# Four-axis delta robot in a wheeled frame

**Who and why**
- Packers of small food portions and parts change their lines several times a year.
- They want a fast overhead picker that two people can roll to another belt and lock in place.

**Performance**
- Working space: 1000 mm across, 300 mm high.
- Payload: 3 kg at a tool flange to ISO 9409-1-31.5-4-M5.
- Cycle: 50 mm up, 400 mm across, 50 mm down and back in 0.4 s with 0.5 kg, anywhere in the working space.
- Repeatability: 0.1 mm.
- The tool can make half a turn either way during one move.
- Supplied with a vacuum gripper for packs of up to 0.15 kg at full speed.
- Goods are gripped 650 to 800 mm above the floor.

**Fit**
- Belts up to 1000 mm wide enter from any side. The frame must roll over the end of a belt that already stands.
- Floor space: 1.75 m square, with the wheels turned any way.
- Headroom: 2.3 m, with the arms in any position.
- Mass: at most 350 kg.
- Guards belong to the line.

**Supply and surroundings**
- An existing control cabinet, supplied separately, has one M23 plug for each axis.
- It takes 220 V and up to 3.2 kW.
- It gives vacuum, 0.8 bar below atmosphere, through a 6 mm hose.
- Room up to 40 °C; IP54.

**Business**
- 100 a year.
- Works cost aim: €15,000 without the cabinet.
- We are a machine builder with a welding and machining shop.
- At most four moulds or dies may be made for this product.
- Two fitters build it, with a workshop hoist.

The designer's answer:

## What 0.4 seconds asks

One way takes 0.2 s. Speeding up over half of the 400 mm and braking over the rest needs 4 × 0.4 / 0.2² = 40 m/s². I estimate 3.2 kg for the platform with its tool, and 0.5 kg as the rods' share. With the 0.5 kg load that is 4.2 kg × 40 = 168 N, or 67 N m on a 400 mm arm. Lifting, the arms and the rotors add to this. My full estimate, still to be tested, is 170 N m peak and 100 N m rms in the middle of the working space, and 200 and 115 at its rim.

## Arms long enough, joints wide enough

At the rim a rod leans sideways by up to 500 mm. With 800 mm forearms that is asin(500/800) = 38.7°. The rod then clears the platform's lobe by 1.8 mm, and it would touch at about 41°. Forearms of 700 mm would need 45.6°, so 800 it is.

With 400 mm upper arms and shoulders on a 190 mm radius, the working space uses shoulder angles from 30° above level to 87° below. The range is -40° to 95°.

| Choice | Taken | Rejected, and why |
|---|---|---|
| Drive for axis 4 | servo on the platform, 0.8 kg with its reducer | telescopic shaft from the base: must stretch from 600 to 1030 mm, with joints at 40° |
| Shoulder gears | planetary, 1 arcmin | 3 arcmin: 0.35 mm at the elbow; backlash-free gears: too dear for the €15,000 aim |
| Roof | open, elbows rise through it | beams above the arms' sweep: posts 270 mm longer, 1.6 times the sway |
| Rod joints | open cups sprung onto balls | ordinary rod ends: too little swing for 38.7° |

## A roof the elbows rise through

The base plate hangs just under the roof members, with the shoulder axes 1738 mm above the floor. Raised elbows pass between the roof beams, which are 1160 mm apart. The robot hangs 25 mm left and 50 mm in front of the middle. Centred, its rear elbow joint would reach about 600 mm from the middle, and the beam starts at 580.

Sway sizes the posts. If their feet act as hinges, 168 N shared by four 120 × 120 × 3 posts, 1600 mm long, moves the roof 0.09 mm. Posts of 80 × 80 × 3 would give 0.3 mm.

For the roof I take the torques of all three drives at their 250 N m peak: 250 + 2 × 250 × cos 60° = 500 N m. Three M16 bolts on a 185 mm radius then see 2 × 500 / (3 × 0.185) = 1.8 kN, plus 0.25 kN of weight. The hangers are 60 mm wide. At 80 mm, an arm that overruns into its upper buffer would hit one.

A gusset stiffens one end of each roof beam, and a cleat the other. The bottom rails are bolted, so one can come out while the frame rolls over a belt's end.

## Three shoulder drives

Each 1 kW servo gives 3.18 N m. Through 35:1, less losses, that is 105 N m rated. The reducer limits the peak to 250 N m. The top speed of 600°/s needs 3500 rpm, above the servo's rated 3000, so the order asks for it. The reducer's own bearings carry the arm.

At 250 N m the carbon arm tube, 35 × 31, sees 204 N m where it leaves the hub: 204,000 / 1619 mm³ = 126 MPa. Its maker must confirm that the tube, with its cross holes, bears this for life.

Motor and brake lose 80 W. An aluminium plate leads it through a soft pad into the housing and base plate: 40 + 80 × 0.6 + 12 = 100 °C at the plate. The motor cover is therefore polycarbonate, with slits. Its screws have nylon patches, since thread locker would crack it.

At 100 °C the motor plate burns at a touch, and so does the housing at 88 °C. The line's guards must keep people off both, and each drive housing bears a hot-surface sign on its outer side for whoever opens them.

Polyurethane buffers catch each arm 1° past the software limits. Setting pins give the zero.

## Sprung cups

Each rod ends in two aluminium cups with acetal liners on hardened 16 mm balls. Two 54 N springs join the cups at each end of a rod pair, and in a crash the cups spring off. They hook into yokes that rock on pins, so the hooks lie still. I estimate rod forces of up to 900 N. It isn't shown that two springs, 108 N, keep a cup seated against them: work this out before release, and fit stronger springs if they don't.

## Turning and holding the pack

A 100 W servo with a 10:1 reducer gives 3 N m. Half a turn in 0.2 s needs 4π / 0.2² = 314 rad/s². For 0.5 kg at the cup's 62 mm radius that is 0.6 N m, and the move itself adds 0.5 × 40 × 0.062 = 1.2 N m. The top speed is 1800°/s.

Vacuum enters the hollow spindle between two lip seals, so the hose need not twist. A 0.15 kg pack, with friction of 0.5, needs 0.15 × (9.8 + 40 / 0.5) = 13.5 N, or 27 N with a factor of two. A half turn adds up to √(61² + 19²) = 64 m/s² at the cup: 0.15 × (9.8 + 104 / 0.5) = 33 N, or 65 N with that factor. A 40 mm cup, 26 mm across its narrowest fold, would grip with 531 mm² × 0.08 N/mm² = 42 N, a factor of only 1.3. So the cup is 50 mm wide and 36 mm across that fold, for 1018 × 0.08 = 81 N; it needs a larger flat on the pack. The friction is a guess, to be measured on real packs.

## Materials and processes at 100 a year

| Pieces | Material | Process, and what it asks |
|---|---|---|
| Frame tubes | S235 | sawn and welded; vents in the closed roof members |
| Gussets, lugs, feet, cleats | S235 | laser-cut; cleats bent |
| Base plate | S235 | laser-cut, ground, drilled in one jig |
| Drive housings, hubs, elbow heads, platform, terminal box | 6061 | milled; no tools to pay for |
| Cups | 6061 | turned, then milled |
| Ball studs, spindle | stainless 420 | turned; running surfaces hardened and ground |
| Arm and rod tubes | carbon fibre | bought to length, bonded |
| Motor covers, centre cover, yokes | PC, ABS, acetal | moulded: three moulds, all with draft |
| Hood | PA12 | printed, since its shape would lock a mould |

Servos, reducers, castors, buffers, shaft seals, plugs, hot-surface signs and the vacuum switch are bought.

## Lines that bend and lines that don't

Four M23 sockets and an air union sit in a row on a sealed terminal box above the base plate. The shoulder cables drop through the plate and stay still.

Only two lines bend in use: the cable of axis 4 along the rear arm, and the hose along the left. Past the last rod tie they have 380 and 350 mm free. I estimate that the worst corner needs 345 and 330. That leaves the hose only 20 mm, so try both there, and lengthen any that pulls tight. With the centre cover off, the cable can be changed without opening the box or the hood; for the hose, the box's lid comes off too. A backup cell in the box keeps the encoders' counts.

## Building and servicing

1. Weld the frame, drill its mount bosses from a template, coat it, and bolt in rails and castors.
2. Build drives, terminal box and covers onto the base plate. Hoist it and bolt it under the roof.
3. Fit the upper arms. Build the platform with axis 4 and tool on the bench.
4. Set the rods on their balls, hook in the springs, tie on cable and hose, and zero the axes.

## Check against the brief

| Target | Verdict |
|---|---|
| Working space | met; the rod-to-lobe gap of 1.8 mm is tight |
| 3 kg | met at rest: 6.7 kg on one level arm is 26 N m of 105; at speed to be tested |
| 0.4 s cycle | middle: to be tested, 100 of 105 N m; rim: missed, about 0.42 s non-stop; longer, too, where points need the one-sided approach; does the buyer accept that? Servos for 115 N m would outgrow the cabinet's 1 kW drives |
| 0.1 mm | to be tested; missed in about 1% of the space, where backlash lets the tool float up to 0.19 mm unless points are approached from one side; the controller does so there, which costs time, and a test must show that the gears then stay on one flank |
| Half turn | range met, 180° each way; within one 0.2 s move to be tested |
| 0.15 kg packs | met by the sum above, with a half turn too: 81 N for the 65 N needed; friction to be measured |
| Tool flange | met: four M5 and a 5 mm dowel hole on a 31.5 mm circle, 20 mm recess |
| Grip height | met, 582 to 882 mm |
| Belts | met, 1160 mm between posts, 1040 between the rail lugs and 1010 between castor pedals turned inward |
| Floor space | met, 1.55 m with castors turned out |
| Headroom | met, 2.08 m with an arm hard on its buffer |
| Mass | met, 287 kg; two castors could carry it at 200 kg each |
| Rolled by two, locked | rolling met: at about 3% resistance, 287 kg takes 84 N; all castors lock, but their play and tyres add sway, to be measured; if it spoils the 0.1 mm, the frame needs screw-down feet, which aren't in the model |
| Cabinet, 3.2 kW | plugs and hose met; motors are rated 3.1 kW together, and with 0.24 kW lost would draw 3.3 kW, too much; the cycle's draw must be worked out and tested, and the controller must cap it |
| 40 °C, IP54 | to be tested; the motor plates run hot: 100 °C, where such reducers are commonly limited to 90 °C; get the reducer's and encoder's limits, then add cooling or cut the load to suit |
| Cost | not costed, which must be done before release; the planetary gears and the few tools serve it |
| Moulds | met, three |
| Two fitters, hoist | met; the welded frame and the base unit need the hoist |

The cup fitted suits light goods only. Heavier loads need another tool on the flange.

design.py (build123d, millimetres) builds the pieces and their assembly, and ends with product, the parts list, where each made piece names the folder of its shop programs. Its other words: bodies: what moves as one, the first standing still; joins: how the copies of a body hold; joints: a tree, each at 0 in the pose drawn; loops: pins that close a linkage; couples: gears, screws, belts and cables; springs: their two ends; cables: drawn only; order: each copy with the way it comes from, and how far; show: about six seconds of the product at work; yearly: how many are made in a year; spec: the ratings, loads, sizes and flows of such a product; drives: what moves each axis; tools: tool points with their payload. Part 1 of 4:

FILE: design.py
"""Four-axis delta picker, 1000 mm working circle, 3 kg, hung in a welded frame on castors."""

from math import acos, asin, atan2, cos, degrees, hypot, radians, sin, sqrt, tan

from build123d import *


# ---------------------------------------------------------------- linkage
MOUNT_ANGLES, YAW = (-30, 90, 210), 10  # the robot hangs a little askew of its three mounts
ARM_ANGLES = [a + YAW for a in MOUNT_ANGLES]  # right, rear and left arm, seen from above
SHOULDER_RADIUS, UPPER_ARM, FOREARM, PLATFORM_RADIUS = 190, 400, 800, 85
ROD_SPACING, ELBOW_DROP = 120, 30  # between the balls of a pair; balls below the arm tube's axis
SHOULDER_RANGE, TOOL_RANGE = (-40, 95), (-180, 180)  # shoulders count downward from level
POSE = (15, 30, -735)  # the platform, from the middle of the shoulder axes
ARM_RISE = degrees(asin(ELBOW_DROP / UPPER_ARM))

# ---------------------------------------------------------------- frame
FRAME, FRAME_TOP, CASTOR_HEIGHT = 1400, 1910, 190
POST, BEAM_HEIGHT, RAIL_HEIGHT, TUBE_WALL, TUBE_CORNER = 120, 100, 80, 3, 6
BAY = FRAME - 2 * POST
POST_AT = (FRAME - POST) / 2
FOOT_THICK = 20
POST_LENGTH = FRAME_TOP - BEAM_HEIGHT - CASTOR_HEIGHT - FOOT_THICK
POST_FLAT = POST - 2 * TUBE_CORNER
VENT, VENT_AT = 6, 25  # lets the air out of each closed tube while it is welded
MEMBER_WIDTH, MEMBER_HEIGHT, MEMBER_WALL, MEMBER_CORNER = 80, 50, 4, 8
HANGER_WIDTH = 60  # narrow, so that an arm which runs into its upper buffer stays clear of it
MOUNT_RADIUS, MOUNT_HOLE = 185, 32  # three M16 at 120 degrees
ROBOT_X, ROBOT_Y = -25, -50  # all three elbows rise clear of the roof beams
CROSS_Y, HANGER_X = ROBOT_Y + MOUNT_RADIUS, MOUNT_RADIUS * cos(radians(30))
HANGER_LENGTH = BAY / 2 + CROSS_Y - MEMBER_WIDTH / 2
HANGER_HOLE_AT = BAY / 2 + ROBOT_Y - MOUNT_RADIUS / 2
BRACE_Y, BRACE_LENGTHS = -20, [BAY / 2 - HANGER_X - HANGER_WIDTH / 2 + side * ROBOT_X for side in (1, -1)]  # left and right
BOSS_PAD, BOSS_PAD_HEIGHT, BOSS_SLEEVE, BOSS_BORE, BOSS_LENGTH = 44, 30, MOUNT_HOLE - 0.2, 18, 58  # welded on one flat jig, then drilled from one template
GUSSET_WIDTH, GUSSET_HEIGHT, GUSSET_TOE, GUSSET_THICK = 135, 185, 8, 8
CLEAT_WIDTH, CLEAT_HEIGHT, CLEAT_THICK = 60, 35, 4
LUG_LENGTH, LUG_THICK, LUG_CORNER = 60, 15, 8
RAIL_LENGTH, RAIL_BOLT_FROM_POST, RAIL_BOLT_Y, RAIL_HOLE = BAY - 2, 34, 32, 14
RAIL_BOLTS = [(x * (BAY / 2 - RAIL_BOLT_FROM_POST), y * RAIL_BOLT_Y) for x in (-1, 1) for y in (-1, 1)]
SLEEVE, SLEEVE_WALL, SLEEVE_HOLE, WELD_CHAMFER = 21.3, 3.2, 21.5, 2  # half-inch pipe that keeps the bolts from crushing the rail; welded from outside and dressed flush
EARTH_X, EARTH_Y, LUG_SHEET, EARTH_LUG_LENGTH, EARTH_WASHER = 90, 250, 0.8, 17, 0.5  # the earth strap from base plate to cross member
MEMBER_EARTH_AT = BAY / 2 + ROBOT_X + EARTH_X - 55
WHEEL, WHEEL_CENTRE, WHEEL_WIDTH, AXLE, TRAIL = 150, 130, 36, 12, 40
CASTOR_SWIVELS = (180, 180, 0, 75)  # front right, rear right, rear left, front left

# ---------------------------------------------------------------- base, with z from the shoulder axes
PLATE_UNDER, PLATE_STOCK, PLATE_THICK = 72, 20, 19.8  # the underside is ground
PLATE_TOP = PLATE_UNDER + PLATE_THICK
SHOULDER_HEIGHT = FRAME_TOP - MEMBER_HEIGHT - BOSS_PAD_HEIGHT - PLATE_TOP
PLATE_LOBE = [(94, -168), (290, -168), (290, -52), (206, -40), (206, 70)]  # along and across each arm
PLATE_CORNER, CABLE_WAY = 10, 62
CLIP_SKEW, CLIP_RUN, CLIP_REACH, CLIP_DROP = 16, 105, 16, 9  # P-clips where the moving lines leave the base
BOX_WIDTH, BOX_FRONT, BOX_BACK, BOX_HEIGHT, BOX_CORNER = 230, -170, 110, 55, 12
BOX_WALL, BOX_FLOOR, BOX_LAND, BOX_THREAD = 14, 14, 8, 9  # the lid seats on the land, outside its gasket
BOX_EARTH_Y, BOX_STRAP, PLATE_STRAP = -95, (80, BOX_BACK, BOX_FLOOR), (-5, 135)  # a row of earth screws in the box; a strap from its back to the base plate
BOX_DEPTH, BOX_Y = BOX_BACK - BOX_FRONT, (BOX_BACK + BOX_FRONT) / 2
BOX_SCREWS = [(x, y) for x in (-92, 92) for y in (-76, 20)]
LID_SCREWS = [(x * (BOX_WIDTH - BOX_LAND) / 2, BOX_Y + y * 70) for x in (-1, 1) for y in (-1, 1)] + [(x * 63, BOX_Y + y * (BOX_DEPTH - BOX_LAND) / 2) for x in (-1, 1) for y in (-1, 1)]
SOCKETS_X, AIR_X, SOCKET_HEIGHT, SOCKET_LENGTH = (0, 84, -84, 42), -42, 32, 22  # axes 1 to 4, and the vacuum
LID_THICK, LID_OVER, GASKET, GASKET_SET, GASKET_PLAY = 3, 2, 3, 2, 0.5  # a closed-cell gasket, squeezed by a third against a stop
SEAL, SEAL_CORNER, SEAL_PLAY, SEAL_THICK, SEAL_SET, SEAL_GRIP = 76, 20, 0.5, 5, 4, 0.8  # cable seal under the terminal box
POWER_CABLE, ENCODER_CABLE, WRIST_CABLE, HOSE, LEAD, EARTH_STRAP = 8, 6, 8, 6, 3, 4
RISER_RADIUS, RISER_SIDE, RISER_PLAY = 21, 7, 1  # where the lines rise through the seal and the box's floor
LINE_SOCKET, LINE_SOCKET_BODY, LINE_SOCKET_THREAD, LINE_SOCKET_NECK = 17, 20, 16, 14  # M17 socket in the middle of that floor, for the moving cable
BOARD_WIDTH, BOARD_DEPTH, BOARD_THICK, BOARD_Y, SPACER = 190, 50, 1.6, 68, 6
BOARD_SCREWS = [(x, y) for x in (-90, 0, 90) for y in (-20, 20)]
BOARD_PLUGS_X, BOARD_PLUG_Y, CELL_PEGS = (-48, 72, -72, 48), -14, [(-23.25, 10), (23.25, -2)]
POT_FLATS, POT_FLOOR_FLATS, POT_DEPTH, POT_CORNER, POT_SCREW_RADIUS = 160, 136, 95, 18, 80
COVER_WALL, COVER_FLANGE, COVER_FILLET, SCALLOP, DRAFT, NOTCH_DRAFT = 2.5, 3, 0.8, 10, 1, 3

# ---------------------------------------------------------------- shoulder drive: x outward, y down, z along the axis from the arm's plane
HOUSING, HOUSING_FRONT, HOUSING_BACK, HOUSING_CORNER = 136, -57, -160, 10
HOUSING_BOSS, BOSS_FACE = 124, -53
POCKET, POCKET_CORNER, POCKET_FLOOR = 120, 25, -70
EAR, EAR_THICK, EAR_FILLET, EAR_HOLE_X, EAR_SCREWS_Z = 96, 14, 11, 87, (-70, -147)
EAR_DOWEL_Z = (HOUSING_FRONT + HOUSING_BACK) / 2
GLAND_Y, POWER_GLAND_Z, ENCODER_GLAND_Z, GLAND_PITCH = -35, -92, -116, 1.5
CLAMP_PLUG, CLAMP_X, CLAMP_Z = 12, 14.5, -146  # a flush M12 plug in the underside; behind it lies the reducer's clamp screw
HOT_SIGN, HOT_SIGN_THICK = 50, 0.5  # a warning triangle on the housing's outer side, which reaches 88 degrees
OUTPUT_FACE, REDUCER_PILOT, REDUCER_FLANGE, REDUCER_FLANGE_THICK, REDUCER_CIRCLE, REDUCER_SCREWS = -40, 90, 118, 10, 109, 8  # size 90 flange reducer with plain holes
OUTPUT, OUTPUT_RECESS, OUTPUT_CIRCLE = 63, 31.5, 50  # ISO 9409-1-50-7-M6
HUB_SCREW_ANGLES = range(45, 360, 45)  # the dowel stands at 0
OUTPUT_DOWEL_DEPTH, HUB_SLOT_DEPTH = 7, 7.5  # the dowel stands on the floor of the output's H7 hole, and the hub's blind slot shuts it in
MOTOR, MOTOR_PILOT, MOTOR_CIRCLE, MOTOR_SHAFT, MOTOR_LENGTH, MOTOR_FLANGE = 80, 70, 90, 19, 125, 8  # 1 kW servo
HEAT_PAD, HEAT_PAD_SET = 2.5, 2  # soft gap filler, 3 W/m K, between the motor plate and the housing
MOTOR_PLATE, MOTOR_PLATE_BORE, MOTOR_SPIGOT, MOTOR_RECESS, MOTOR_WINDOW = 8, 50, 3, 4, 14
MOTOR_WINDOWS = [(0, -51), (-47, GLAND_Y)]  # for the power and the encoder cable
REDUCER_END = HOUSING_BACK - HEAT_PAD_SET
MOTOR_FACE = REDUCER_END - MOTOR_PLATE
COVER_LENGTH, COVER_SCREW_AT, COVER_END_ROUND = 175, 58, 9
COVER_VENTS, COVER_VENT_WIDTH = [(36, 70), (-36, 45)], 5  # slits in both sides: where, and how long
COVER_ROOT, COVER_END = (66, -66, 66, 7, 7), (46, -36, 60, 8, 20)  # half width, top, bottom, upper and lower chamfer
HUB_RADIUS, HUB_HALF, HUB_NOSE, HUB_ROUND, HUB_SOCKET_FLOOR = 42, 26, 74, 8, 35
HUB_RECESS, HUB_RECESS_FLOOR, HUB_SPIGOT, HUB_SPIGOT_FIT = 62, -22, 4, OUTPUT_RECESS - 0.02
# End stops: a lug on the hub squeezes a buffer against a wall of the housing. 28 J from full speed take 10 mm, or 10 degrees
BUFFER, BUFFER_LENGTH, BUFFER_STUD, BUFFER_RADIUS, BUFFER_Z, STOP_MARGIN = 25, 25, 10, 58, -40, 1
STOP_LUG_FROM, STOP_LUG_TO, STOP_LUG_FACES, STOP_LUG_END, STOP_LUG_FILLET = 47, 70, (4, 22), -52, 6.5
STOP_WALL_TOP, STOP_WALL_ROUND, STOP_SEAT_FROM = -HUB_HALF - 1, 50, 36
STOP_ANGLES = (SHOULDER_RANGE[0] - ARM_RISE - STOP_MARGIN, SHOULDER_RANGE[1] - ARM_RISE + STOP_MARGIN)
STOP_SEATS = (STOP_LUG_FACES[0] - BUFFER_LENGTH, STOP_LUG_FACES[1] + BUFFER_LENGTH)
ZERO_PIN, ZERO_PIN_Z, ZERO_PIN_DEPTH = 6, -33, 8  # a setting pin through that wall into the hub holds the arm's tube level for mastering
CAP, CAP_BOSS, CAP_RIM, CAP_HEIGHT, CAP_ROUND, CAP_SCREW_SEAT, CAP_SPIGOT, CAP_PLAY = 66, 40, 3, 8, 3, 2.5, 4, 0.2
ARM_TUBE, ARM_BORE, ARM_TUBE_LENGTH, BOND = 35, 31, 352, 0.2  # BOND: play for the epoxy
ARM_PIN, ARM_PIN_LENGTH, ARM_PIN_AT = 5, 50, 20  # a cross pin at each end clocks hub and head; until it goes in, its hole vents the wet joint
ARM_REACH = UPPER_ARM * cos(radians(ARM_RISE))
HEAD_HALF, HEAD_HEIGHT, HEAD_BACK, HEAD_BROW, HEAD_BOSS, HEAD_CROWN, HEAD_THROAT, HEAD_ROUND = 25, 44, -48, 4, 17, 16, 8, 8
HEAD_SOCKET_FLOOR = HUB_SOCKET_FLOOR + ARM_TUBE_LENGTH - ARM_REACH  # the tube stands on both floors

# ---------------------------------------------------------------- ball joints and forearms
BALL, STUD_NECK, STUD_FILLET, STUD_ROOT, STUD_NECK_END, STUD_COLLAR, STUD_COLLAR_TOP, STUD_FLATS = 16, 7, 2, 0.6, 12, 17, 28, 14
STUD_STAND = ROD_SPACING / 2 - HEAD_HALF
STUD_PILOT, STUD_PILOT_DEPTH, STUD_RELIEF, STUD_RELIEF_WIDTH, STUD_THREAD_FROM, STUD_LENGTH, STUD_THREAD_DEPTH = 9, 4, 6.2, 2.5, 5.5, 18, 21
LINER, LINER_DEPTH, LINER_LIP, BALL_PLAY = 19, 6.5, 0.7, 0.1  # the press takes up most of the play; the lip goes on by hand, and the springs hold it
CUP_HEAD, CUP_EYE, CUP_BLEND, CUP_SHOULDER, CUP_END = 29, 11, 10, 57, 77
CUP_FLAT_END, CUP_RUN_OUT, CUP_LEAD_IN, CUP_BORE, CUP_BORE_DEPTH = 10, 10, 0.3, 8, 18
ROD, ROD_BORE = 16, 13
ROD_LENGTH = FOREARM - 2 * CUP_SHOULDER
PIN, PIN_AT, PIN_LENGTH, PIN_PLAY = 5, 50, 24, 0.1
YOKE_REACH, YOKE_END, YOKE_HUB, YOKE_PLAY, YOKE_BRIDGE_AT, YOKE_THICK, YOKE_TONGUE, YOKE_HOLE, YOKE_FILLET = 21.5, 26, 11, 0.25, 14.5, 4, 5.6, 3, 1.5
SPRING, SPRING_WIRE, SPRING_COILS, SPRING_FREE, SPRING_SIDE = 10, 1.5, 26, 57, 9.5  # 54 N each
SPRING_LENGTH = ROD_SPACING - 2 * (YOKE_REACH + 0.2)
ARM_TIES_AT, ROD_TIES_AT, ROD_TIE_TWIST, TIE_WIDTH, TIE_THICK = (150, 260), (150, 330, 510), 45, 5, 1

# ---------------------------------------------------------------- platform and axis 4, with z from the balls
PLATFORM_HALF, PLATFORM_HUB, PLATFORM_FILLET = 28, 84, 11
WELL, WELL_FLOOR = 76, -20
LOBE_CHEEK, LOBE_BAR, LOBE_WEB, LOBE_CORNER = 4, 18, 3, 6.5  # each lobe is two cheeks, a bar for its studs and a web
LOBE_EYE, LOBE_EYE_AT = 11, 60
BUSH_BORE, BUSH_FLANGE, BUSH_FLANGE_THICK, BUSH_GRIP = 5, 15, 1.5, 0.2  # a split rubber bush in each cheek that the switch's lead passes
PLATFORM_CIRCLE, REGISTER, REGISTER_DEPTH = 70, 50, 3
SPINDLE_SCREW_ANGLES, HOOD_SCREW_ANGLES = ARM_ANGLES, [a + 30 for a in ARM_ANGLES]
WRIST, WRIST_PILOT, WRIST_CIRCLE, WRIST_SHAFT, WRIST_SHAFT_LENGTH, WRIST_REDUCER_LENGTH = 40, 26, 34, 10, 26, 67  # size 40 reducer
WRIST_MOTOR_PILOT, WRIST_MOTOR_CIRCLE, WRIST_MOTOR_SHAFT, WRIST_MOTOR_LENGTH, WRIST_ENCODER = 30, 46, 8, 56, 37  # 100 W servo
WRIST_TURN, WRIST_SOCKET, WRIST_SOCKET_AT, WRIST_SOCKET_LENGTH, WRIST_PLUG = ARM_ANGLES[1] + 40, 12, 46, 7, 15  # the servo's one M12 socket, for power and encoder
KEY, KEY_HEIGHT = 3, 6.2  # DIN 6885 key 3 x 3, from the shaft's axis
HOOD_SKIRT, HOOD_NECK, HOOD_CAP, HOOD_HEIGHT, HOOD_NECK_FROM, HOOD_CAP_FROM, HOOD_FLOOR = 108, 64, 80, 114, 54, 80, 5
HOOD_MOUTH, HOOD_RING, HOOD_PORT_FACE, HOOD_PORT_LENGTH, RING_CORD, RING_GROOVE, RING_GROOVE_DEPTH = 56, 77, 36, 7, 2, 2.7, 1.5
HOSE_LUG_ANGLE, HOSE_LUG_AT, HOSE_LUG = ARM_ANGLES[1] + 66, 74, 22
SPINDLE_HOUSING, SPINDLE_WAIST, SPINDLE_FLANGE_THICK, SPINDLE_BARREL_TOP, SPINDLE_HOUSING_END, PORT_Z = 60, 50, 5, -78, -106, -62
FLUTE, FLUTE_AT, FLUTES = 12, 27, 8
HOSE_ANGLE = 180 + YAW
PORT_ANGLES = (HOSE_ANGLE, HOSE_ANGLE + 90)  # the hose and the vacuum switch
PORT, PORT_CORE, PORT_PITCH, PORT_DEPTH, AIR_WAY = 9.73, 8.8, 0.907, 9, 4  # G1/8
BEARING, BEARING_BORE, BEARING_WIDTH, BEARING_FACE = 35, 17, 10, -104  # 6003-2RS; the reducer guides the upper end of the spindle
BEARING_TOP = BEARING_FACE + BEARING_WIDTH
RETAINER_THICK, RETAINER_CIRCLE, JOURNAL = 6, 51, 21
UNION, UNION_WAIST, UNION_ROOM, UNION_HALF, LIP_SEAL, LIP_SEAL_WIDTH = 15, 13, 18, 5, 24, 5  # rotary union: a lip seal each side of the port, on a hard track
SPINDLE_TOP, SHAFT_BORE_DEPTH, SPINDLE_SLIT_END = -31, 16.5, -49
COLLAR, COLLAR_BORE, COLLAR_WIDTH, COLLAR_SEAT, COLLAR_SCREW_AT, ACCESS = 30, 13, 11, -44, 10.5, 7.5  # its screw is reached through a plugged hole
CIRCLIP_GROOVE, CIRCLIP_GROOVE_WIDTH = 16.2, 1.1  # DIN 471
FLANGE, FLANGE_FACE, FLANGE_THICK, FLANGE_CIRCLE, FLANGE_RECESS, FLANGE_RECESS_DEPTH = 40, -126, 8, 31.5, 20, 4  # ISO 9409-1-31.5-4-M5
TOOL_ARM_THICK, TOOL_ARM_HUB, TOOL_ARM_WIDTH, TOOL_ARM_END, TOOL_CHANNEL_Z, STEM_AT = 20, 46, 20, 80, -6.5, 62
FACE_RING, FACE_RING_CORD, FACE_GROOVE_WIDTH, FACE_GROOVE_DEPTH = 12, 1.5, 2, 1
STEM, STEM_BORE, STEM_LENGTH, STEM_THREAD, STEM_CHAMFER, STEM_IN = 10, 5, 90, 18, 0.7, 10
TOOL_BODY, TOOL_BODY_HEIGHT, TOOL_BODY_WIDTH, TOOL_SCREW_SEAT, TOOL_SLIT = 48, 40, 36, -22, 8
FINGER_TIP, FINGER_SLOPE, FINGER_HEIGHT = (-66, -52), 25, 28
BLADE_LENGTH, BLADE_WIDTH, BLADE_THICK, BLADE_SCREW_Y = 52, 36, 4, 10
SUCKER, SUCKER_HEIGHT, SUCKER_THREAD = 50, 28, 10

# ---------------------------------------------------------------- metric screws
# Ball studs, castor stems, buffers and the screws of the reducers, housings, arms and platform are set with medium thread locker; plugs, ports and the stem with sealant
# The screws on each motor plate, which lie at or under the polycarbonate, go in dry and have a nylon patch
# Ball studs are tightened to 20 N m, which keeps their collars seated while the rods' force reverses
PITCH = {3: 0.5, 4: 0.7, 5: 0.8, 6: 1, 8: 1.25, 10: 1.5, 12: 1.75, 16: 2}
CORE = {3: 2.5, 4: 3.3, 5: 4.2, 6: 5, 8: 6.8, 10: 8.5, 12: 10.2, 16: 14}
CLEAR = {3: 3.4, 4: 4.5, 5: 5.5, 6: 6.6, 8: 9}
HEAD = {3: (5.5, 2.5), 4: (7, 3), 5: (8.5, 4), 6: (10, 5), 8: (13, 6), 12: (18, 10), 16: (24, 14)}  # across, key
SCREWS = {"Rail bolt": (12, 120), "Mount bolt": (16, 110), "Box screw": (5, 25), "Earth screw": (4, 8), "Board screw": (3, 12), "Lid screw": (4, 10), "Centre cover screw": (5, 12), "Clip screw": (5, 12), "Housing screw": (8, 30),
          "Reducer screw": (5, 20), "Motor screw": (6, 25), "Cover screw": (4, 10), "Hub screw": (6, 30), "Cap screw": (5, 60), "Wrist reducer screw": (4, 12), "Wrist motor screw": (4, 12),
          "Clamp screw": (5, 16), "Wrist clamp screw": (3, 10), "Collar screw": (4, 10), "Hood screw": (4, 70), "Spindle housing screw": (5, 16), "Retainer screw": (4, 16), "Tool screw": (5, 50), "Blade screw": (4, 12)}
LID_THREAD, REDUCER_THREAD, BUFFER_THREAD, RETAINER_THREAD, BLADE_THREAD = 9, 11.5, 11.5, 12, 10  # depths of the blind threads
COUNTERBORE, LEAD_IN, DOWEL_PRESS = 9.5, 0.5, 0.02  # for an M5 head; chamfer at bores and spigots; a dowel's hole is reamed under size
SLOT_TRAVEL, SLOT_PLAY = 1, 0.04  # a dowel that only clocks lies in a slot, which points at the other dowel or the spigot
UP, DOWN = (Align.CENTER, Align.CENTER, Align.MIN), (Align.CENTER, Align.CENTER, Align.MAX)


def polar(radius, angle):
    return radius * cos(radians(angle)), radius * sin(radians(angle))


def turned_by(point, angle):
    return tuple(Vector(*point).rotate(Axis.Z, angle))[:2]


def circle_of(diameter, angles):
    return [polar(diameter / 2, a) for a in angles]


def facing(origin, way):
    """A place whose z points along way."""
    return Location(Plane(origin, z_dir=way))


def outline(points, plane=Plane.XY):
    """A polygon; a third number rounds its corner."""
    with BuildSketch() as flat:
        Polygon(*[p[:2] for p in points], align=None)
        for x, y, radius in (p for p in points if len(p) == 3):
            fillet(flat.vertices().sort_by_distance((x, y, 0))[0], radius)
    face = flat.face()
    return plane * (face if face.normal_at().Z > 0 else -face)


def half_section(points):
    """Radii and heights, to revolve about z."""
    return outline(points, Plane.XZ)


def rings(*steps):
    """A half section of rectangles, each (bore, outside, from z, to z)."""
    with BuildSketch(Plane.XZ) as section:
        for inside, outside, z0, z1 in steps:
            with Locations(((inside + outside) / 4, (z0 + z1) / 2)):
                Rectangle((outside - inside) / 2, abs(z1 - z0))
    return section.sketch


def octagon(half, top, bottom, upper, lower, corner=None):
    points = [(half, top + upper), (half, bottom - lower), (half - lower, bottom), (lower - half, bottom), (-half, bottom - lower), (-half, top + upper), (upper - half, top), (half - upper, top)]
    return [(*p, corner) for p in points] if corner else points


def bore(diameter, depth):
    Cylinder(diameter / 2, depth, align=DOWN, mode=Mode.SUBTRACT)


def lead_in(diameter, size=LEAD_IN):
    Cone(diameter / 2 - size, diameter / 2 + size, 2 * size, align=DOWN, mode=Mode.SUBTRACT)


def pointed(diameter, depth):
    """A hole that ends in a twist drill's point."""
    bore(diameter, depth)
    with Locations((0, 0, -depth)):
        Cone(0, diameter / 2, 0.3 * diameter, align=DOWN, mode=Mode.SUBTRACT)


def drilled_for(size, depth):
    """A blind hole goes three pitches past its thread."""
    return depth + 3 * PITCH[size]


def tapped(size, depth):
    bore(size, depth)
    bore(CORE[size], drilled_for(size, depth))


def dowel_slot(size):
    """It runs along x."""
    with BuildSketch() as flat:
        SlotCenterToCenter(SLOT_TRAVEL, size + SLOT_PLAY)
    return flat.face()


def box_tube(width, height, wall, corner, plane=Plane.XY):
    with BuildSketch(plane) as section:
        RectangleRounded(width, height, corner)
        RectangleRounded(width - 2 * wall, height - 2 * wall, corner - wall, mode=Mode.SUBTRACT)
    return section.sketch


def make_ring(inside, outside, length):
    with BuildPart() as ring:
        Cylinder(outside / 2, length, align=UP)
        Cylinder(inside / 2, length, align=UP, mode=Mode.SUBTRACT)
    return ring.part


# ================================================================ frame
def make_roof_beam():
    with BuildPart() as beam:
        extrude(box_tube(POST, BEAM_HEIGHT, TUBE_WALL, TUBE_CORNER, Plane.YZ), FRAME / 2, both=True)
        extrude(outline([(-FRAME / 2 - 1, -POST / 2 - 1), (FRAME / 2 + 1, -POST / 2 - 1), (0, POST_AT)]), BEAM_HEIGHT, both=True, mode=Mode.INTERSECT)
        with Locations(facing((POST_AT - VENT_AT, 0, -BEAM_HEIGHT / 2), (0, 0, -1))):
            bore(VENT, 2 * TUBE_WALL)
    return beam.part


def roof_member(length, *holes_at, width=MEMBER_WIDTH):
    with BuildPart() as member:
        extrude(box_tube(width, MEMBER_HEIGHT, MEMBER_WALL, MEMBER_CORNER, Plane.YZ), length)
        for x in holes_at:
            with Locations((x, 0, MEMBER_HEIGHT / 2)):
                bore(MOUNT_HOLE, MEMBER_HEIGHT)
        with Locations((VENT_AT, 0, MEMBER_HEIGHT / 2)):
            bore(VENT, 2 * MEMBER_WALL)
    return member.part


def make_cross_member():
    with BuildPart() as member:
        add(roof_member(BAY, BAY / 2 + ROBOT_X))
        with Locations(facing((MEMBER_EARTH_AT, MEMBER_WIDTH / 2, 0), (0, 1, 0))):
            bore(4, MEMBER_WALL)  # M4 for the earth strap
    return member.part


def make_hanger():
    return roof_member(HANGER_LENGTH, HANGER_HOLE_AT, width=HANGER_WIDTH)


def make_left_brace():
    return roof_member(BRACE_LENGTHS[0])


def make_right_brace():
    return roof_member(BRACE_LENGTHS[1])


def make_mount_boss():
    with BuildPart() as boss:
        revolve(rings((BOSS_BORE, BOSS_PAD, -BOSS_PAD_HEIGHT, 0), (BOSS_BORE, BOSS_SLEEVE, 0, BOSS_LENGTH)))
        chamfer(boss.edges().group_by(Axis.Z)[-1].sort_by(SortBy.RADIUS)[-1], LEAD_IN)
    return boss.part


def make_post():
    with BuildPart() as post:
        extrude(box_tube(POST, POST, TUBE_WALL, TUBE_CORNER), POST_LENGTH)
    return post.part


def gusset_outline():
    return outline([(0, 0), (GUSSET_WIDTH, 0), (GUSSET_WIDTH, CLEAT_HEIGHT), (GUSSET_TOE, GUSSET_HEIGHT), (0, GUSSET_HEIGHT)])


def make_gusset():
    with BuildPart() as gusset:
        extrude(gusset_outline(), GUSSET_THICK)
    return gusset.part


def make_cleat():
    """A channel in the corner between post and roof beam."""
    half, t = POST_FLAT / 2, CLEAT_THICK
    channel = [(-half, CLEAT_HEIGHT), (-half, 0, 2 * t), (half, 0, 2 * t), (half, CLEAT_HEIGHT), (half - t, CLEAT_HEIGHT), (half - t, t, t), (t - half, t, t), (t - half, CLEAT_HEIGHT)]
    with BuildPart() as cleat:
        extrude(outline(channel, Plane.YZ), CLEAT_WIDTH)
    return cleat.part


LUG_HOLES = [(RAIL_BOLT_FROM_POST, y * RAIL_BOLT_Y) for y in (-1, 1)]


def lug_outline():
    return outline([(0, -POST_FLAT / 2), (LUG_LENGTH, -POST_FLAT / 2, LUG_CORNER), (LUG_LENGTH, POST_FLAT / 2, LUG_CORNER), (0, POST_FLAT / 2)])


def make_rail_lug():
    with BuildPart() as lug:
        extrude(lug_outline(), LUG_THICK)
        with Locations(Pos(0, 0, LUG_THICK)), Locations(*LUG_HOLES):
            bore(RAIL_HOLE, LUG_THICK)
    return lug.part


def foot_outline():
    with BuildSketch() as flat:
        RectangleRounded(POST, POST, TUBE_CORNER)
    return flat.face()


def make_foot_plate():
    with BuildPart() as foot:
        extrude(foot_outline(), FOOT_THICK)
        with Locations((0, 0, FOOT_THICK)):
            bore(16, FOOT_THICK)  # M16 for the castor's stem
    return foot.part


def make_bottom_rail():
    with BuildPart() as rail:
        extrude(box_tube(POST, RAIL_HEIGHT, TUBE_WALL, TUBE_CORNER, Plane.YZ), RAIL_LENGTH / 2, both=True)
        with Locations(*[facing((x, y, side * RAIL_HEIGHT / 2), (0, 0, side)) for x, y in RAIL_BOLTS for side in (1, -1)]):
            bore(SLEEVE_HOLE, TUBE_WALL)
            lead_in(SLEEVE_HOLE, WELD_CHAMFER)
    return rail.part


def make_rail_sleeve():
    return make_ring(SLEEVE - 2 * SLEEVE_WALL, SLEEVE, RAIL_HEIGHT)


AXLE_AT = (TRAIL, 0, WHEEL / 2 - CASTOR_HEIGHT)
BRAKE_PEDAL = [(34, -20), (78, -20), (104, -50), (134, -54), (134, -59), (101, -55), (76, -25), (34, -25)]


def make_castor_stem():
    with BuildPart() as stem:
        revolve(rings((0, 16, 0, 25), (0, 72, -16, -8), (0, 20, -26, -16), (0, 32, -30, -26)))
        with BuildSketch():
            RegularPolygon(15, 6, major_radius=False)
        extrude(amount=-8)
    return stem.part


def make_castor_fork():
    x, _, z = AXLE_AT
    with BuildPart() as fork:
        extrude(outline([(-32, -22), (-32, -36), (x - 14, z - 18, 16), (x + 26, z - 18, 16), (32, -36), (32, -22)], Plane.XZ), WHEEL_WIDTH / 2 + 6, both=True)
        with Locations((0, 0, -26)):
            Box(WHEEL, WHEEL_WIDTH + 4, WHEEL, align=DOWN, mode=Mode.SUBTRACT)
        revolve(rings((0, 80, -25.9, -16)))
        extrude(outline(BRAKE_PEDAL, Plane.XZ), 16, both=True)
        with Locations((0, 0, -16)):
            bore(20.1, 10)
        with Locations(facing(AXLE_AT, (0, 1, 0))):
            Cylinder(AXLE / 2, WHEEL_WIDTH + 12)
            with Locations((0, 0, WHEEL_WIDTH / 2 + 9), (0, 0, -WHEEL_WIDTH / 2 - 9)):
                Cylinder(9, 6)
    return fork.part


def make_castor_wheel():
    half, rim = WHEEL_WIDTH / 2, WHEEL_CENTRE / 2
    side = [(AXLE / 2 + 0.05, half + 1.8), (16, half + 1.8), (18, half - 6), (rim - 20, half - 6), (rim - 17, half), (rim, half)]
    with BuildPart() as wheel:
        revolve(half_section(side + [(r, -z) for r, z in reversed(side)]))
    return wheel.part


def make_castor_tyre():
    half = WHEEL_WIDTH / 2
    with BuildPart() as tyre:
        revolve(half_section([(WHEEL_CENTRE / 2, -half), (WHEEL / 2, -half, 8), (WHEEL / 2, half, 8), (WHEEL_CENTRE / 2, half)]))
    return tyre.part


# ================================================================ base
MOUNT_HOLES = circle_of(2 * MOUNT_RADIUS, MOUNT_ANGLES)
EAR_SCREWS = [(x * EAR_HOLE_X, z) for x in (-1, 1) for z in EAR_SCREWS_Z]
EAR_DOWELS = [(x * EAR_HOLE_X, EAR_DOWEL_Z) for x in (-1, 1)]
PLATE_SCREWS = [turned_by((SHOULDER_RADIUS + x, z), a) for a in ARM_ANGLES for x, z in EAR_SCREWS]
PLATE_DOWELS = [turned_by((SHOULDER_RADIUS + x, z), a) for a in ARM_ANGLES for x, z in EAR_DOWELS]
POT_SCREW_ANGLES = [a + 30 for a in ARM_ANGLES]
POT_SCREWS = circle_of(2 * POT_SCREW_RADIUS, POT_SCREW_ANGLES)
POT_NOTCHES = [(a - 60, 0, 32, PLATE_UNDER + GLAND_Y + 8) for a in ARM_ANGLES] + [(a, 16, 16, 24) for a in ARM_ANGLES[1:]]  # angle, offset, width, depth
LINE_WAYS = [Rot(0, 0, a) * Pos(RISER_RADIUS, 0, 0) * Rot(0, 0, CLIP_SKEW) for a in ARM_ANGLES[1:]]  # from the riser out through the clip
CLIP_SCREWS = [tuple((place * Pos(CLIP_RUN, -CLIP_REACH, 0)).position)[:2] for place in LINE_WAYS]
POWER_RISERS = [turned_by((RISER_RADIUS, RISER_SIDE), a - 60) for a in ARM_ANGLES]
ENCODER_RISERS = [turned_by((RISER_RADIUS, -RISER_SIDE), a - 60) for a in ARM_ANGLES]
HOSE_RISER = polar(RISER_RADIUS, ARM_ANGLES[2])
RISERS = [*((p, POWER_CABLE) for p in POWER_RISERS), *((p, ENCODER_CABLE) for p in ENCODER_RISERS), (HOSE_RISER, HOSE)]
SEAL_HOLES = [*RISERS, ((0, 0), LINE_SOCKET_BODY)]
LEAD_SIDES = [5.5 if plug_x > x else -5.5 for x, plug_x in zip(SOCKETS_X, BOARD_PLUGS_X)]  # the backup lead leaves its socket on this side, the earth wire on the other
BOX_EARTHS = [(x - side, BOX_EARTH_Y) for x, side in zip(SOCKETS_X, LEAD_SIDES)]
PLATE_EARTHS = [PLATE_STRAP, (EARTH_X, EARTH_Y)]
SPACERS = [(x, BOARD_Y + y) for x, y in BOARD_SCREWS]


def plate_outline():
    return outline([(*turned_by(p, a), PLATE_CORNER) for a in ARM_ANGLES for p in PLATE_LOBE])


def make_base_plate():
    with BuildPart() as plate:
        extrude(plate_outline(), PLATE_THICK)
        for size, places in ((CABLE_WAY, [(0, 0)]), (16, MOUNT_HOLES), (8, PLATE_SCREWS), (8 - DOWEL_PRESS, PLATE_DOWELS), (5, BOX_SCREWS + POT_SCREWS + CLIP_SCREWS), (4, PLATE_EARTHS)):
            with Locations(Pos(0, 0, PLATE_THICK)), Locations(*places):
                bore(size, PLATE_THICK)
    return plate.part


def box_outline(inset=0):
    with BuildSketch() as flat:
        with Locations((0, BOX_Y)):
            RectangleRounded(BOX_WIDTH - 2 * inset, BOX_DEPTH - 2 * inset, BOX_CORNER)
    return flat.face()


def seal_outline(play=0):
    with BuildSketch() as flat:
        RectangleRounded(SEAL + 2 * play, SEAL + 2 * play, SEAL_CORNER + play)
    return flat.face()


def make_terminal_box():
    with BuildPart() as box:
        extrude(box_outline(), BOX_HEIGHT)
        extrude(Pos(0, 0, BOX_FLOOR) * box_outline(BOX_WALL), BOX_HEIGHT, mode=Mode.SUBTRACT)
        extrude(Pos(0, 0, BOX_HEIGHT) * box_outline(BOX_LAND), -GASKET_SET, mode=Mode.SUBTRACT)
        extrude(seal_outline(SEAL_PLAY), SEAL_SET, mode=Mode.SUBTRACT)
        with Locations((0, 0, BOX_FLOOR)):
            bore(LINE_SOCKET_THREAD, BOX_FLOOR)  # M16 x 1.5
            with Locations(*BOX_SCREWS):
                bore(CLEAR[5], BOX_FLOOR)
            for place, size in RISERS:
                with Locations(place):
                    bore(size + RISER_PLAY, BOX_FLOOR)
            for size, places in ((3, SPACERS), (4, BOX_EARTHS)):
                with Locations(*places):
                    tapped(size, BOX_THREAD)
        with Locations(facing(BOX_STRAP, (0, 1, 0))):
            tapped(4, BOX_THREAD)
        with Locations(Pos(0, 0, BOX_HEIGHT)), Locations(*LID_SCREWS):
            tapped(4, LID_THREAD)
        for size, places in ((20, SOCKETS_X), (12, [AIR_X])):  # M20 x 1.5 and M12 x 1
            with Locations(*[facing((x, BOX_FRONT, SOCKET_HEIGHT), (0, -1, 0)) for x in places]):
                bore(size, BOX_WALL + 2)
    return box.part


def make_lid():
    with BuildPart() as lid:
        extrude(box_outline(-LID_OVER), LID_THICK)
        with Locations(Pos(0, 0, LID_THICK)), Locations(*LID_SCREWS):
            bore(CLEAR[4], LID_THICK)
    return lid.part


def make_lid_gasket():
    with BuildPart() as gasket:
        extrude(box_outline(BOX_LAND + GASKET_PLAY), GASKET)
        extrude(box_outline(BOX_WALL), GASKET, mode=Mode.SUBTRACT)
    return gasket.part


def make_cable_seal():
    with BuildPart() as seal:
        extrude(seal_outline(), SEAL_THICK)
        for place, size in SEAL_HOLES:
            with Locations((*place, SEAL_THICK)):
                bore(size - SEAL_GRIP, SEAL_THICK)
    return seal.part


def make_battery_board():
    with BuildPart() as board:
        with BuildSketch():
            Rectangle(BOARD_WIDTH, BOARD_DEPTH)
            with Locations(*BOARD_SCREWS):
                Circle(3.2 / 2, mode=Mode.SUBTRACT)
            with Locations(*CELL_PEGS):
                Circle(2.64 / 2, mode=Mode.SUBTRACT)
        extrude(amount=BOARD_THICK)
    return board.part


def scallops(radius, angles, width, z, length):
    """Flutes that lead down to a cover's screws, with draft."""
    with BuildPart() as flutes:
        with BuildSketch(Plane.XY.offset(z)):
            for a in angles:
                with Locations(polar(radius + SCALLOP, a)):
                    SlotCenterToCenter(2 * SCALLOP, width, rotation=a)
        extrude(amount=-length, taper=-DRAFT)
    return flutes.part


def centre_cover_body(inset=0):
    def hexagon(flats, z):
        return outline([(*polar((flats - 2 * inset) / sqrt(3), a + YAW), POT_CORNER - inset) for a in range(0, 360, 60)], Plane.XY.offset(z))

    with BuildPart() as body:
        loft([hexagon(POT_FLATS, 0), hexagon(POT_FLOOR_FLATS, inset - POT_DEPTH)], ruled=True)
        fillet(body.faces().sort_by(Axis.Z)[0].edges(), COVER_END_ROUND - inset)
        add(scallops(POT_SCREW_RADIUS, POT_SCREW_ANGLES, SCALLOP + 1 + 2 * inset, 0 if inset else -COVER_FLANGE, POT_DEPTH), mode=Mode.SUBTRACT)
        if inset:
            fillet(body.edges(Select.NEW).filter_by_position(Axis.Z, -POT_DEPTH, -0.1), COVER_FILLET)
        else:
            fillet([e for e in body.edges().filter_by_position(Axis.Z, -COVER_FLANGE - 0.01, 0.01 - COVER_FLANGE) if e not in body.edges(Select.NEW)], COVER_FILLET)
    return body.part


def centre_cover_notches():
    """For the cables"""
    with BuildPart() as notches:
        for angle, side, width, depth in POT_NOTCHES:
            foot = width / 2 - depth * tan(radians(NOTCH_DRAFT))
            notch = [(side - width / 2, 0), (side - foot, -depth, 5), (side + foot, -depth, 5), (side + width / 2, 0)]
            extrude(Rot(0, 0, angle) * outline(notch, Plane.YZ.offset(POT_FLATS / 2 - 12)), 15)
    return notches.part


def make_centre_cover():
    """Hangs under the middle of the base plate, over the cables."""
    with BuildPart() as cover:
        add(centre_cover_body())
        add(centre_cover_body(COVER_WALL), mode=Mode.SUBTRACT)
        add(centre_cover_notches(), mode=Mode.SUBTRACT)
        with Locations(*POT_SCREWS):
            bore(CLEAR[5], COVER_FLANGE)
    return cover.part


# ================================================================ shoulder drive
COVER_SCREWS = [(x * COVER_SCREW_AT, y * COVER_SCREW_AT) for x in (-1, 1) for y in (-1, 1)]
REDUCER_HOLES = circle_of(REDUCER_CIRCLE, [360 * (k + 0.5) / REDUCER_SCREWS for k in range(REDUCER_SCREWS)])
BUFFER_SEATS = [Rot(0, 0, angle) * facing((BUFFER_RADIUS, seat, BUFFER_Z), (0, -seat, 0)) for angle, seat in zip(STOP_ANGLES, STOP_SEATS)]
HUB_SCREWS, HUB_DOWEL = circle_of(OUTPUT_CIRCLE, HUB_SCREW_ANGLES), (OUTPUT_CIRCLE / 2, 0)
MOTOR_HOLES = circle_of(MOTOR_CIRCLE, range(45, 360, 90))
CLAMP_WAY = facing((-CLAMP_X, HOUSING / 2, CLAMP_Z), (0, 1, 0))
SIGN_SEAT = Location(Plane((HOUSING / 2, 0, EAR_DOWEL_Z), x_dir=(0, 0, 1), z_dir=(1, 0, 0)))  # its y points up


def housing_outline(top=-PLATE_UNDER):
    half, under = HOUSING / 2, EAR_THICK - PLATE_UNDER
    side = [(EAR, top), (EAR, under), (half, under, EAR_FILLET), (half, half, HOUSING_CORNER)]
    return outline(side + [(-p[0], *p[1:]) for p in reversed(side)])


def pocket_outline():
    with BuildSketch() as flat:
        RectangleRounded(POCKET, POCKET, POCKET_CORNER)
    return flat.face()


def stop_wall_outline():
    """Stands behind the hub; its two ends seat the buffers."""
    half, top, (upper, lower), (upper_seat, lower_seat) = HOUSING / 2, -PLATE_UNDER, STOP_ANGLES, STOP_SEATS
    upper_end = [turned_by(p, upper) for p in ((0, upper_seat), (STOP_LUG_TO, upper_seat), (STOP_LUG_TO, -HOUSING))]
    lower_end = [turned_by((HOUSING, lower_seat), lower), (*turned_by((STOP_SEAT_FROM, lower_seat), lower), EAR_FILLET)]
    with BuildSketch() as flat:
        add(outline([(half, top), (half, half), (-half, half, HOUSING_CORNER), (-half, top, STOP_WALL_ROUND)]))
        add(outline([*upper_end, (-HOUSING, -HOUSING), (-HOUSING, HOUSING), *lower_end]), mode=Mode.INTERSECT)
    return flat.face()


def boss_outline():
    with BuildSketch() as flat:
        add(stop_wall_outline())
        Circle(HOUSING_BOSS / 2)
        fillet([v for v in flat.vertices() if abs(hypot(v.X, v.Y) - HOUSING_BOSS / 2) < 0.1 and abs(v.Y) > 1], STOP_LUG_FILLET)
    return flat.face()


def ear_slot_outline():
    x, z = EAR_DOWELS[1]
    return Pos(x, -PLATE_UNDER, z) * (Plane.XZ * dowel_slot(8))


def make_drive_housing():
    with BuildPart() as housing:
        extrude(Pos(0, 0, HOUSING_BACK) * housing_outline(), HOUSING_FRONT - HOUSING_BACK)
        extrude(Pos(0, 0, HOUSING_FRONT) * boss_outline(), BOSS_FACE - HOUSING_FRONT, dir=(0, 0, 1))
        extrude(Pos(0, 0, BOSS_FACE) * stop_wall_outline(), STOP_WALL_TOP - BOSS_FACE, dir=(0, 0, 1))
        extrude(Pos(0, 0, HOUSING_BACK) * pocket_outline(), POCKET_FLOOR - HOUSING_BACK, mode=Mode.SUBTRACT)
        with Locations((0, 0, STOP_WALL_TOP)):
            bore(REDUCER_PILOT, STOP_WALL_TOP - POCKET_FLOOR)  # H7
        with Locations(*[facing((x, y, POCKET_FLOOR), (0, 0, -1)) for x, y in REDUCER_HOLES]):
            tapped(5, REDUCER_THREAD)
        with Locations(*BUFFER_SEATS):
            tapped(6, BUFFER_THREAD)
        with Locations(facing((-HOUSING / 2, 0, ZERO_PIN_Z), (-1, 0, 0))):
            bore(ZERO_PIN, HOUSING / 2)  # H7
        for size, places in ((CLEAR[8], EAR_SCREWS), (8, EAR_DOWELS[:1])):
            with Locations(*[facing((x, -PLATE_UNDER, z), (0, -1, 0)) for x, z in places]):
                bore(size, EAR_THICK)
        extrude(ear_slot_outline(), EAR_THICK, dir=(0, 1, 0), mode=Mode.SUBTRACT)
        with Locations(CLAMP_WAY):
            bore(CLAMP_PLUG, EAR_THICK)
        for size, z in ((16, POWER_GLAND_Z), (12, ENCODER_GLAND_Z)):  # M16 x 1.5 and M12 x 1.5
            with Locations(facing((-HOUSING / 2, GLAND_Y, z), (-1, 0, 0))):
                bore(size, 12)
    return housing.part


def back_outline(inset=0):
    with BuildSketch() as flat:
        RectangleRounded(HOUSING - 2 * inset, HOUSING - 2 * inset, HOUSING_CORNER)
    return flat.face()


MOTOR_SPIGOT_FIT = MOTOR_PILOT - 0.02


def make_motor_plate():
    """The servo's heat sink: it leads the 80 W of motor and brake through the pad into housing and base plate, which lose them at 0.6 K/W."""
    with BuildPart() as plate:
        extrude(back_outline(), MOTOR_PLATE)
        Cylinder(MOTOR_SPIGOT_FIT / 2, MOTOR_PLATE + MOTOR_SPIGOT, align=UP)
        chamfer(plate.edges().group_by(Axis.Z)[-1], LEAD_IN)
        with Locations(facing((0, 0, 0), (0, 0, -1))):
            bore(MOTOR_PILOT, MOTOR_RECESS)  # H7
            lead_in(MOTOR_PILOT)
            bore(MOTOR_PLATE_BORE, MOTOR_PLATE + MOTOR_SPIGOT)
        for size, places in ((CLEAR[6], MOTOR_HOLES), (4, COVER_SCREWS), (MOTOR_WINDOW, MOTOR_WINDOWS)):
            with Locations(Pos(0, 0, MOTOR_PLATE)), Locations(*places):
                bore(size, MOTOR_PLATE)
    return plate.part


def make_heat_pad():
    with BuildPart() as pad:
        extrude(back_outline(GASKET_PLAY), HEAT_PAD)
        extrude(pocket_outline(), HEAT_PAD, mode=Mode.SUBTRACT)
    return pad.part


def motor_cover_body(inset=0):
    """Built from its rim along -z."""
    def section(sizes, z):
        half, top, bottom, upper, lower = sizes
        less = inset * (2 - sqrt(2))
        return outline(octagon(half - inset, top + inset, bottom - inset, upper - less, lower - less, COVER_END_ROUND + 1 - inset), Plane.XY.offset(z))

    with BuildPart() as body:
        loft([section(COVER_ROOT, 0), section(COVER_END, inset - COVER_LENGTH)], ruled=True)
        fillet(body.faces().sort_by(Axis.Z)[0].edges(), COVER_END_ROUND - 2 - inset)
        add(scallops(COVER_SCREW_AT * sqrt(2), range(45, 360, 90), SCALLOP + 2 * inset, 0 if inset else -COVER_FLANGE, COVER_LENGTH / 2 + 10), mode=Mode.SUBTRACT)
        if inset:
            fillet(body.edges(Select.NEW).filter_by_position(Axis.Z, -COVER_LENGTH, -0.1), COVER_FILLET)
        else:
            extrude(back_outline(GASKET_PLAY), -COVER_FLANGE)
            fillet(body.faces().filter_by(Plane.XY).sort_by(Axis.Z)[1].inner_wires()[0].edges(), COVER_FILLET)
    return body.part


def motor_cover_vents():
    """They run from the rim, so that the core can form them"""
    with BuildPart() as vents:
        for y, length in COVER_VENTS:
            root = COVER_VENT_WIDTH / 2
            tip = root - length * tan(radians(DRAFT))
            extrude(outline([(y - root, 0), (y - tip, -length, 1), (y + tip, -length, 1), (y + root, 0)], Plane.YZ.offset(COVER_END[0] + 5)), HOUSING / 2 - COVER_END[0])
        mirror(about=Plane.YZ)
    return vents.part


def make_motor_cover():
    with BuildPart() as cover:
        add(motor_cover_body())
        add(motor_cover_body(COVER_WALL), mode=Mode.SUBTRACT)
        add(motor_cover_vents(), mode=Mode.SUBTRACT)
        with Locations(*COVER_SCREWS):
            bore(CLEAR[4], COVER_FLANGE)
    return cover.part


REDUCER_SEAT, REDUCER_BACK = POCKET_FLOOR - OUTPUT_FACE, REDUCER_END - OUTPUT_FACE
RING_GEAR, SECOND_SUN, FIRST_SUN = 72, 18, 12
SECOND_RATIO, FIRST_RATIO = 1 + RING_GEAR / SECOND_SUN, 1 + RING_GEAR / FIRST_SUN


def planets(sun, z, width):
    with Locations((0, 0, z)), PolarLocations((RING_GEAR + sun) / 4, 3):
        Cylinder((RING_GEAR - sun) / 4 - 0.1, width, align=DOWN)


REDUCER_CLAMP = facing((CLAMP_X, -5, CLAMP_Z - OUTPUT_FACE), (0, -1, 0))  # the seat of the clamp screw


def slit_collar(seat, size, height):
    """A slit on the +x side, and the hole for the screw across it."""
    with Locations((0, 0, seat.position.Z)):
        Box(MOTOR, 1, height, align=(Align.MIN, Align.CENTER, Align.CENTER), mode=Mode.SUBTRACT)
    with Locations(seat):
        Cylinder(HEAD[size][0] / 2 + 0.25, MOTOR, align=UP, mode=Mode.SUBTRACT)
        bore(CLEAR[size], -seat.position.Y)
        bore(size, MOTOR)

def make_reducer_housing():
    with BuildPart() as housing:
        extrude(outline(octagon(MOTOR / 2, -MOTOR / 2, MOTOR / 2, 6, 6), Plane.XY.offset(REDUCER_BACK)), -84 - REDUCER_BACK)
        revolve(rings((0, REDUCER_PILOT - 0.02, REDUCER_SEAT, -6), (0, REDUCER_FLANGE, REDUCER_SEAT - REDUCER_FLANGE_THICK, REDUCER_SEAT), (0, REDUCER_PILOT, -84, REDUCER_SEAT)))
        chamfer(housing.edges().group_by(Axis.Z)[-1], 1)
        revolve(rings((0, 80, -39, 0), (0, RING_GEAR, -86, -39), (0, 55, -99, -86), (0, 50, REDUCER_BACK, -99), (0, MOTOR_PILOT, REDUCER_BACK, REDUCER_BACK + MOTOR_RECESS)), mode=Mode.SUBTRACT)
        with Locations((0, 0, REDUCER_SEAT)), Locations(*REDUCER_HOLES):
            bore(CLEAR[5], REDUCER_FLANGE_THICK)
        with Locations(*[facing((x, y, REDUCER_BACK), (0, 0, -1)) for x, y in MOTOR_HOLES]):
            bore(6, 15)
        with Locations(REDUCER_CLAMP):
            Cylinder(5, MOTOR / 2, align=UP, mode=Mode.SUBTRACT)
    return housing.part


def make_reducer_output():
    with BuildPart() as output:
        revolve(rings((0, OUTPUT, -13, 0), (0, 60, -39, -13), (0, RING_GEAR - 2, -43, -39)))
        planets(SECOND_SUN, -43, 20)
        bore(OUTPUT_RECESS, 6)
        with Locations(*HUB_SCREWS):
            bore(6, 15)
        with Locations(HUB_DOWEL):
            bore(6, OUTPUT_DOWEL_DEPTH)
    return output.part


def make_reducer_carrier():
    with BuildPart() as carrier:
        revolve(rings((0, SECOND_SUN, -64, -43.1), (0, RING_GEAR - 2, -70, -64)))
        planets(FIRST_SUN, -70, 15)
    return carrier.part


def make_reducer_input():
    with BuildPart() as hub:
        revolve(rings((0, FIRST_SUN, -86, -70.1), (0, 30, -99.5, -86), (0, 44, -114, -99.5)))
        with Locations(facing((0, 0, REDUCER_BACK), (0, 0, -1))):
            bore(MOTOR_SHAFT, 33)
        slit_collar(REDUCER_CLAMP, 5, 16)
    return hub.part


# The bought servo, from its flange along -z
def make_motor_housing():
    with BuildPart() as housing:
        extrude(outline(octagon(MOTOR / 2, -MOTOR / 2, MOTOR / 2, 6, 6)), -MOTOR_LENGTH)
        with Locations((0, 0, -MOTOR_FLANGE)), PolarLocations(MOTOR_CIRCLE / 2 + 4, 4, 45):
            Box(20, 40, MOTOR_LENGTH, align=DOWN, mode=Mode.SUBTRACT)
        Cylinder(MOTOR_PILOT / 2 - 0.02, 3, align=UP)
        with Locations((0, -MOTOR / 2, -20)):
            Box(18, 15, 24, align=(Align.CENTER, Align.MAX, Align.MAX))  # power and brake plug
        revolve(rings((0, 24, -4, 3), (0, 47, -18, -4), (0, 74, -88, -18), (0, 35, -99, -88), (0, 70, -MOTOR_LENGTH, -99)), mode=Mode.SUBTRACT)
        with Locations(*MOTOR_HOLES):
            bore(CLEAR[6], MOTOR_FLANGE)
    return housing.part


def stator(inside, outside, z0, z1, overhang):
    with BuildPart() as core:
        revolve(rings((inside, outside, z0, z1)))
        with Locations((0, 0, (z0 + z1) / 2)), PolarLocations(inside / 2, 12):
            Box(inside / 8, inside / 14, abs(z1 - z0), mode=Mode.SUBTRACT)
        revolve(rings((inside * 1.2, outside * 0.92, z0 - overhang, z1 + overhang)))
    return core.part


def make_motor_stator():
    return stator(43, 74, -78, -28, 8)


def make_motor_rotor():
    with BuildPart() as rotor:
        revolve(rings((0, MOTOR_SHAFT, 0, 35), (0, 20, -18, 0), (0, 26, -88, -18), (0, 42, -78, -28), (0, 15, -122, -88), (0, 8, -138, -122)))
    return rotor.part


def make_motor_brake():
    with BuildPart() as brake:
        revolve(rings((24, 70, -113, -99), (15.2, 62, -119, -113), (24, 68, -123, -119)))
    return brake.part


def make_motor_encoder():
    with BuildPart() as encoder:
        revolve(half_section([(0, -25), (30, -25, 4), (30, -3), (37, -3), (37, 0), (27, 0), (27, -22), (18, -22), (18, -6), (4.1, -6), (4.1, -15), (0, -15)]))
        with Locations(facing((-28.5, 0, -13), (-1, 0, 0))):
            Box(12, 12, 18, align=UP)  # signal plug
    return encoder.part


# ================================================================ upper arm
def hub_outline():
    touch = degrees(atan2(HUB_HALF, HUB_NOSE) + acos(HUB_RADIUS / hypot(HUB_NOSE, HUB_HALF)))
    with BuildSketch() as flat:
        with BuildLine():
            Polyline(polar(HUB_RADIUS, -touch), (HUB_NOSE, -HUB_HALF), (HUB_NOSE, HUB_HALF), polar(HUB_RADIUS, touch))
            CenterArc((0, 0), HUB_RADIUS, touch, 360 - 2 * touch)
        make_face()
    return flat.face()


def stop_lug_outline(start=STOP_LUG_FROM):
    near, far = STOP_LUG_FACES
    return outline([(start, near), (STOP_LUG_TO, near), (STOP_LUG_TO, far), (start, far)])


def hub_neck_outline():
    with BuildSketch() as flat:
        Circle(HUB_RADIUS)
        add(stop_lug_outline(0))
        fillet([v for v in flat.vertices() if 0 < v.X < STOP_LUG_TO - 1 and v.Y > 1], STOP_LUG_FILLET)
    return flat.face()


def hub_slot_outline():
    return Pos(*HUB_DOWEL, OUTPUT_FACE) * dowel_slot(6)


HUB_PIN, HEAD_PIN = (HUB_SOCKET_FLOOR + ARM_PIN_AT, 0), (HEAD_SOCKET_FLOOR - ARM_PIN_AT, -ELBOW_DROP)


def make_hub():
    with BuildPart() as hub:
        extrude(hub_outline(), HUB_HALF, both=True)
        fillet(hub.faces().sort_by(Axis.Z)[-1].edges().sort_by(Axis.X)[:-1], HUB_ROUND)
        extrude(Pos(0, 0, OUTPUT_FACE) * hub_neck_outline(), -HUB_HALF - OUTPUT_FACE, dir=(0, 0, 1))
        revolve(rings((0, HUB_SPIGOT_FIT, OUTPUT_FACE - HUB_SPIGOT, OUTPUT_FACE)))
        chamfer(hub.edges().group_by(Axis.Z)[0], LEAD_IN)
        extrude(Pos(0, 0, OUTPUT_FACE) * stop_lug_outline(), STOP_LUG_END - OUTPUT_FACE)
        with Locations((0, 0, HUB_HALF)):
            bore(HUB_RECESS, HUB_HALF - HUB_RECESS_FLOOR)
            lead_in(HUB_RECESS)
        with Locations((0, 0, HUB_RECESS_FLOOR)), Locations(*HUB_SCREWS):
            bore(CLEAR[6], HUB_RECESS_FLOOR - OUTPUT_FACE)
        with Locations(facing((0, 0, OUTPUT_FACE - HUB_SPIGOT), (0, 0, -1))):
            bore(5, HUB_RECESS_FLOOR - OUTPUT_FACE + HUB_SPIGOT)  # M5 for the cap
        extrude(hub_slot_outline(), HUB_SLOT_DEPTH, dir=(0, 0, 1), mode=Mode.SUBTRACT)
        with Locations(facing((HUB_NOSE, 0, 0), (1, 0, 0))):
            bore(ARM_TUBE + BOND, HUB_NOSE - HUB_SOCKET_FLOOR)
            lead_in(ARM_TUBE + BOND)
        with Locations((*HUB_PIN, HUB_HALF)):
            bore(ARM_PIN - DOWEL_PRESS, 2 * HUB_HALF)
        with Locations(facing((-HUB_RADIUS, 0, ZERO_PIN_Z), (-1, 0, 0))):
            pointed(ZERO_PIN, ZERO_PIN_DEPTH)  # H7
    return hub.part


def make_arm_tube():
    with BuildPart() as tube:
        add(make_ring(ARM_BORE, ARM_TUBE, ARM_TUBE_LENGTH))
        with Locations(*[facing((ARM_TUBE / 2, 0, z), (1, 0, 0)) for z in (ARM_PIN_AT, ARM_TUBE_LENGTH - ARM_PIN_AT)]):
            bore(ARM_PIN, ARM_TUBE)
    return tube.part


def hub_cap_profile():
    spigot = (HUB_RECESS - CAP_PLAY) / 2
    return [(0, -CAP_SPIGOT), (spigot - LEAD_IN, -CAP_SPIGOT), (spigot, LEAD_IN - CAP_SPIGOT), (spigot, 0), (CAP / 2, 0), (CAP / 2, CAP_RIM - 1), (CAP / 2 - 1, CAP_RIM), (CAP_BOSS / 2, CAP_RIM), (CAP_BOSS / 2, CAP_HEIGHT, CAP_ROUND), (0, CAP_HEIGHT)]


def make_hub_cap():
    with BuildPart() as cap:
        revolve(half_section(hub_cap_profile()))
        with Locations((0, 0, CAP_HEIGHT)):
            bore(CLEAR[5], 2 * CAP_HEIGHT)
            bore(COUNTERBORE, CAP_HEIGHT - CAP_SCREW_SEAT)
    return cap.part
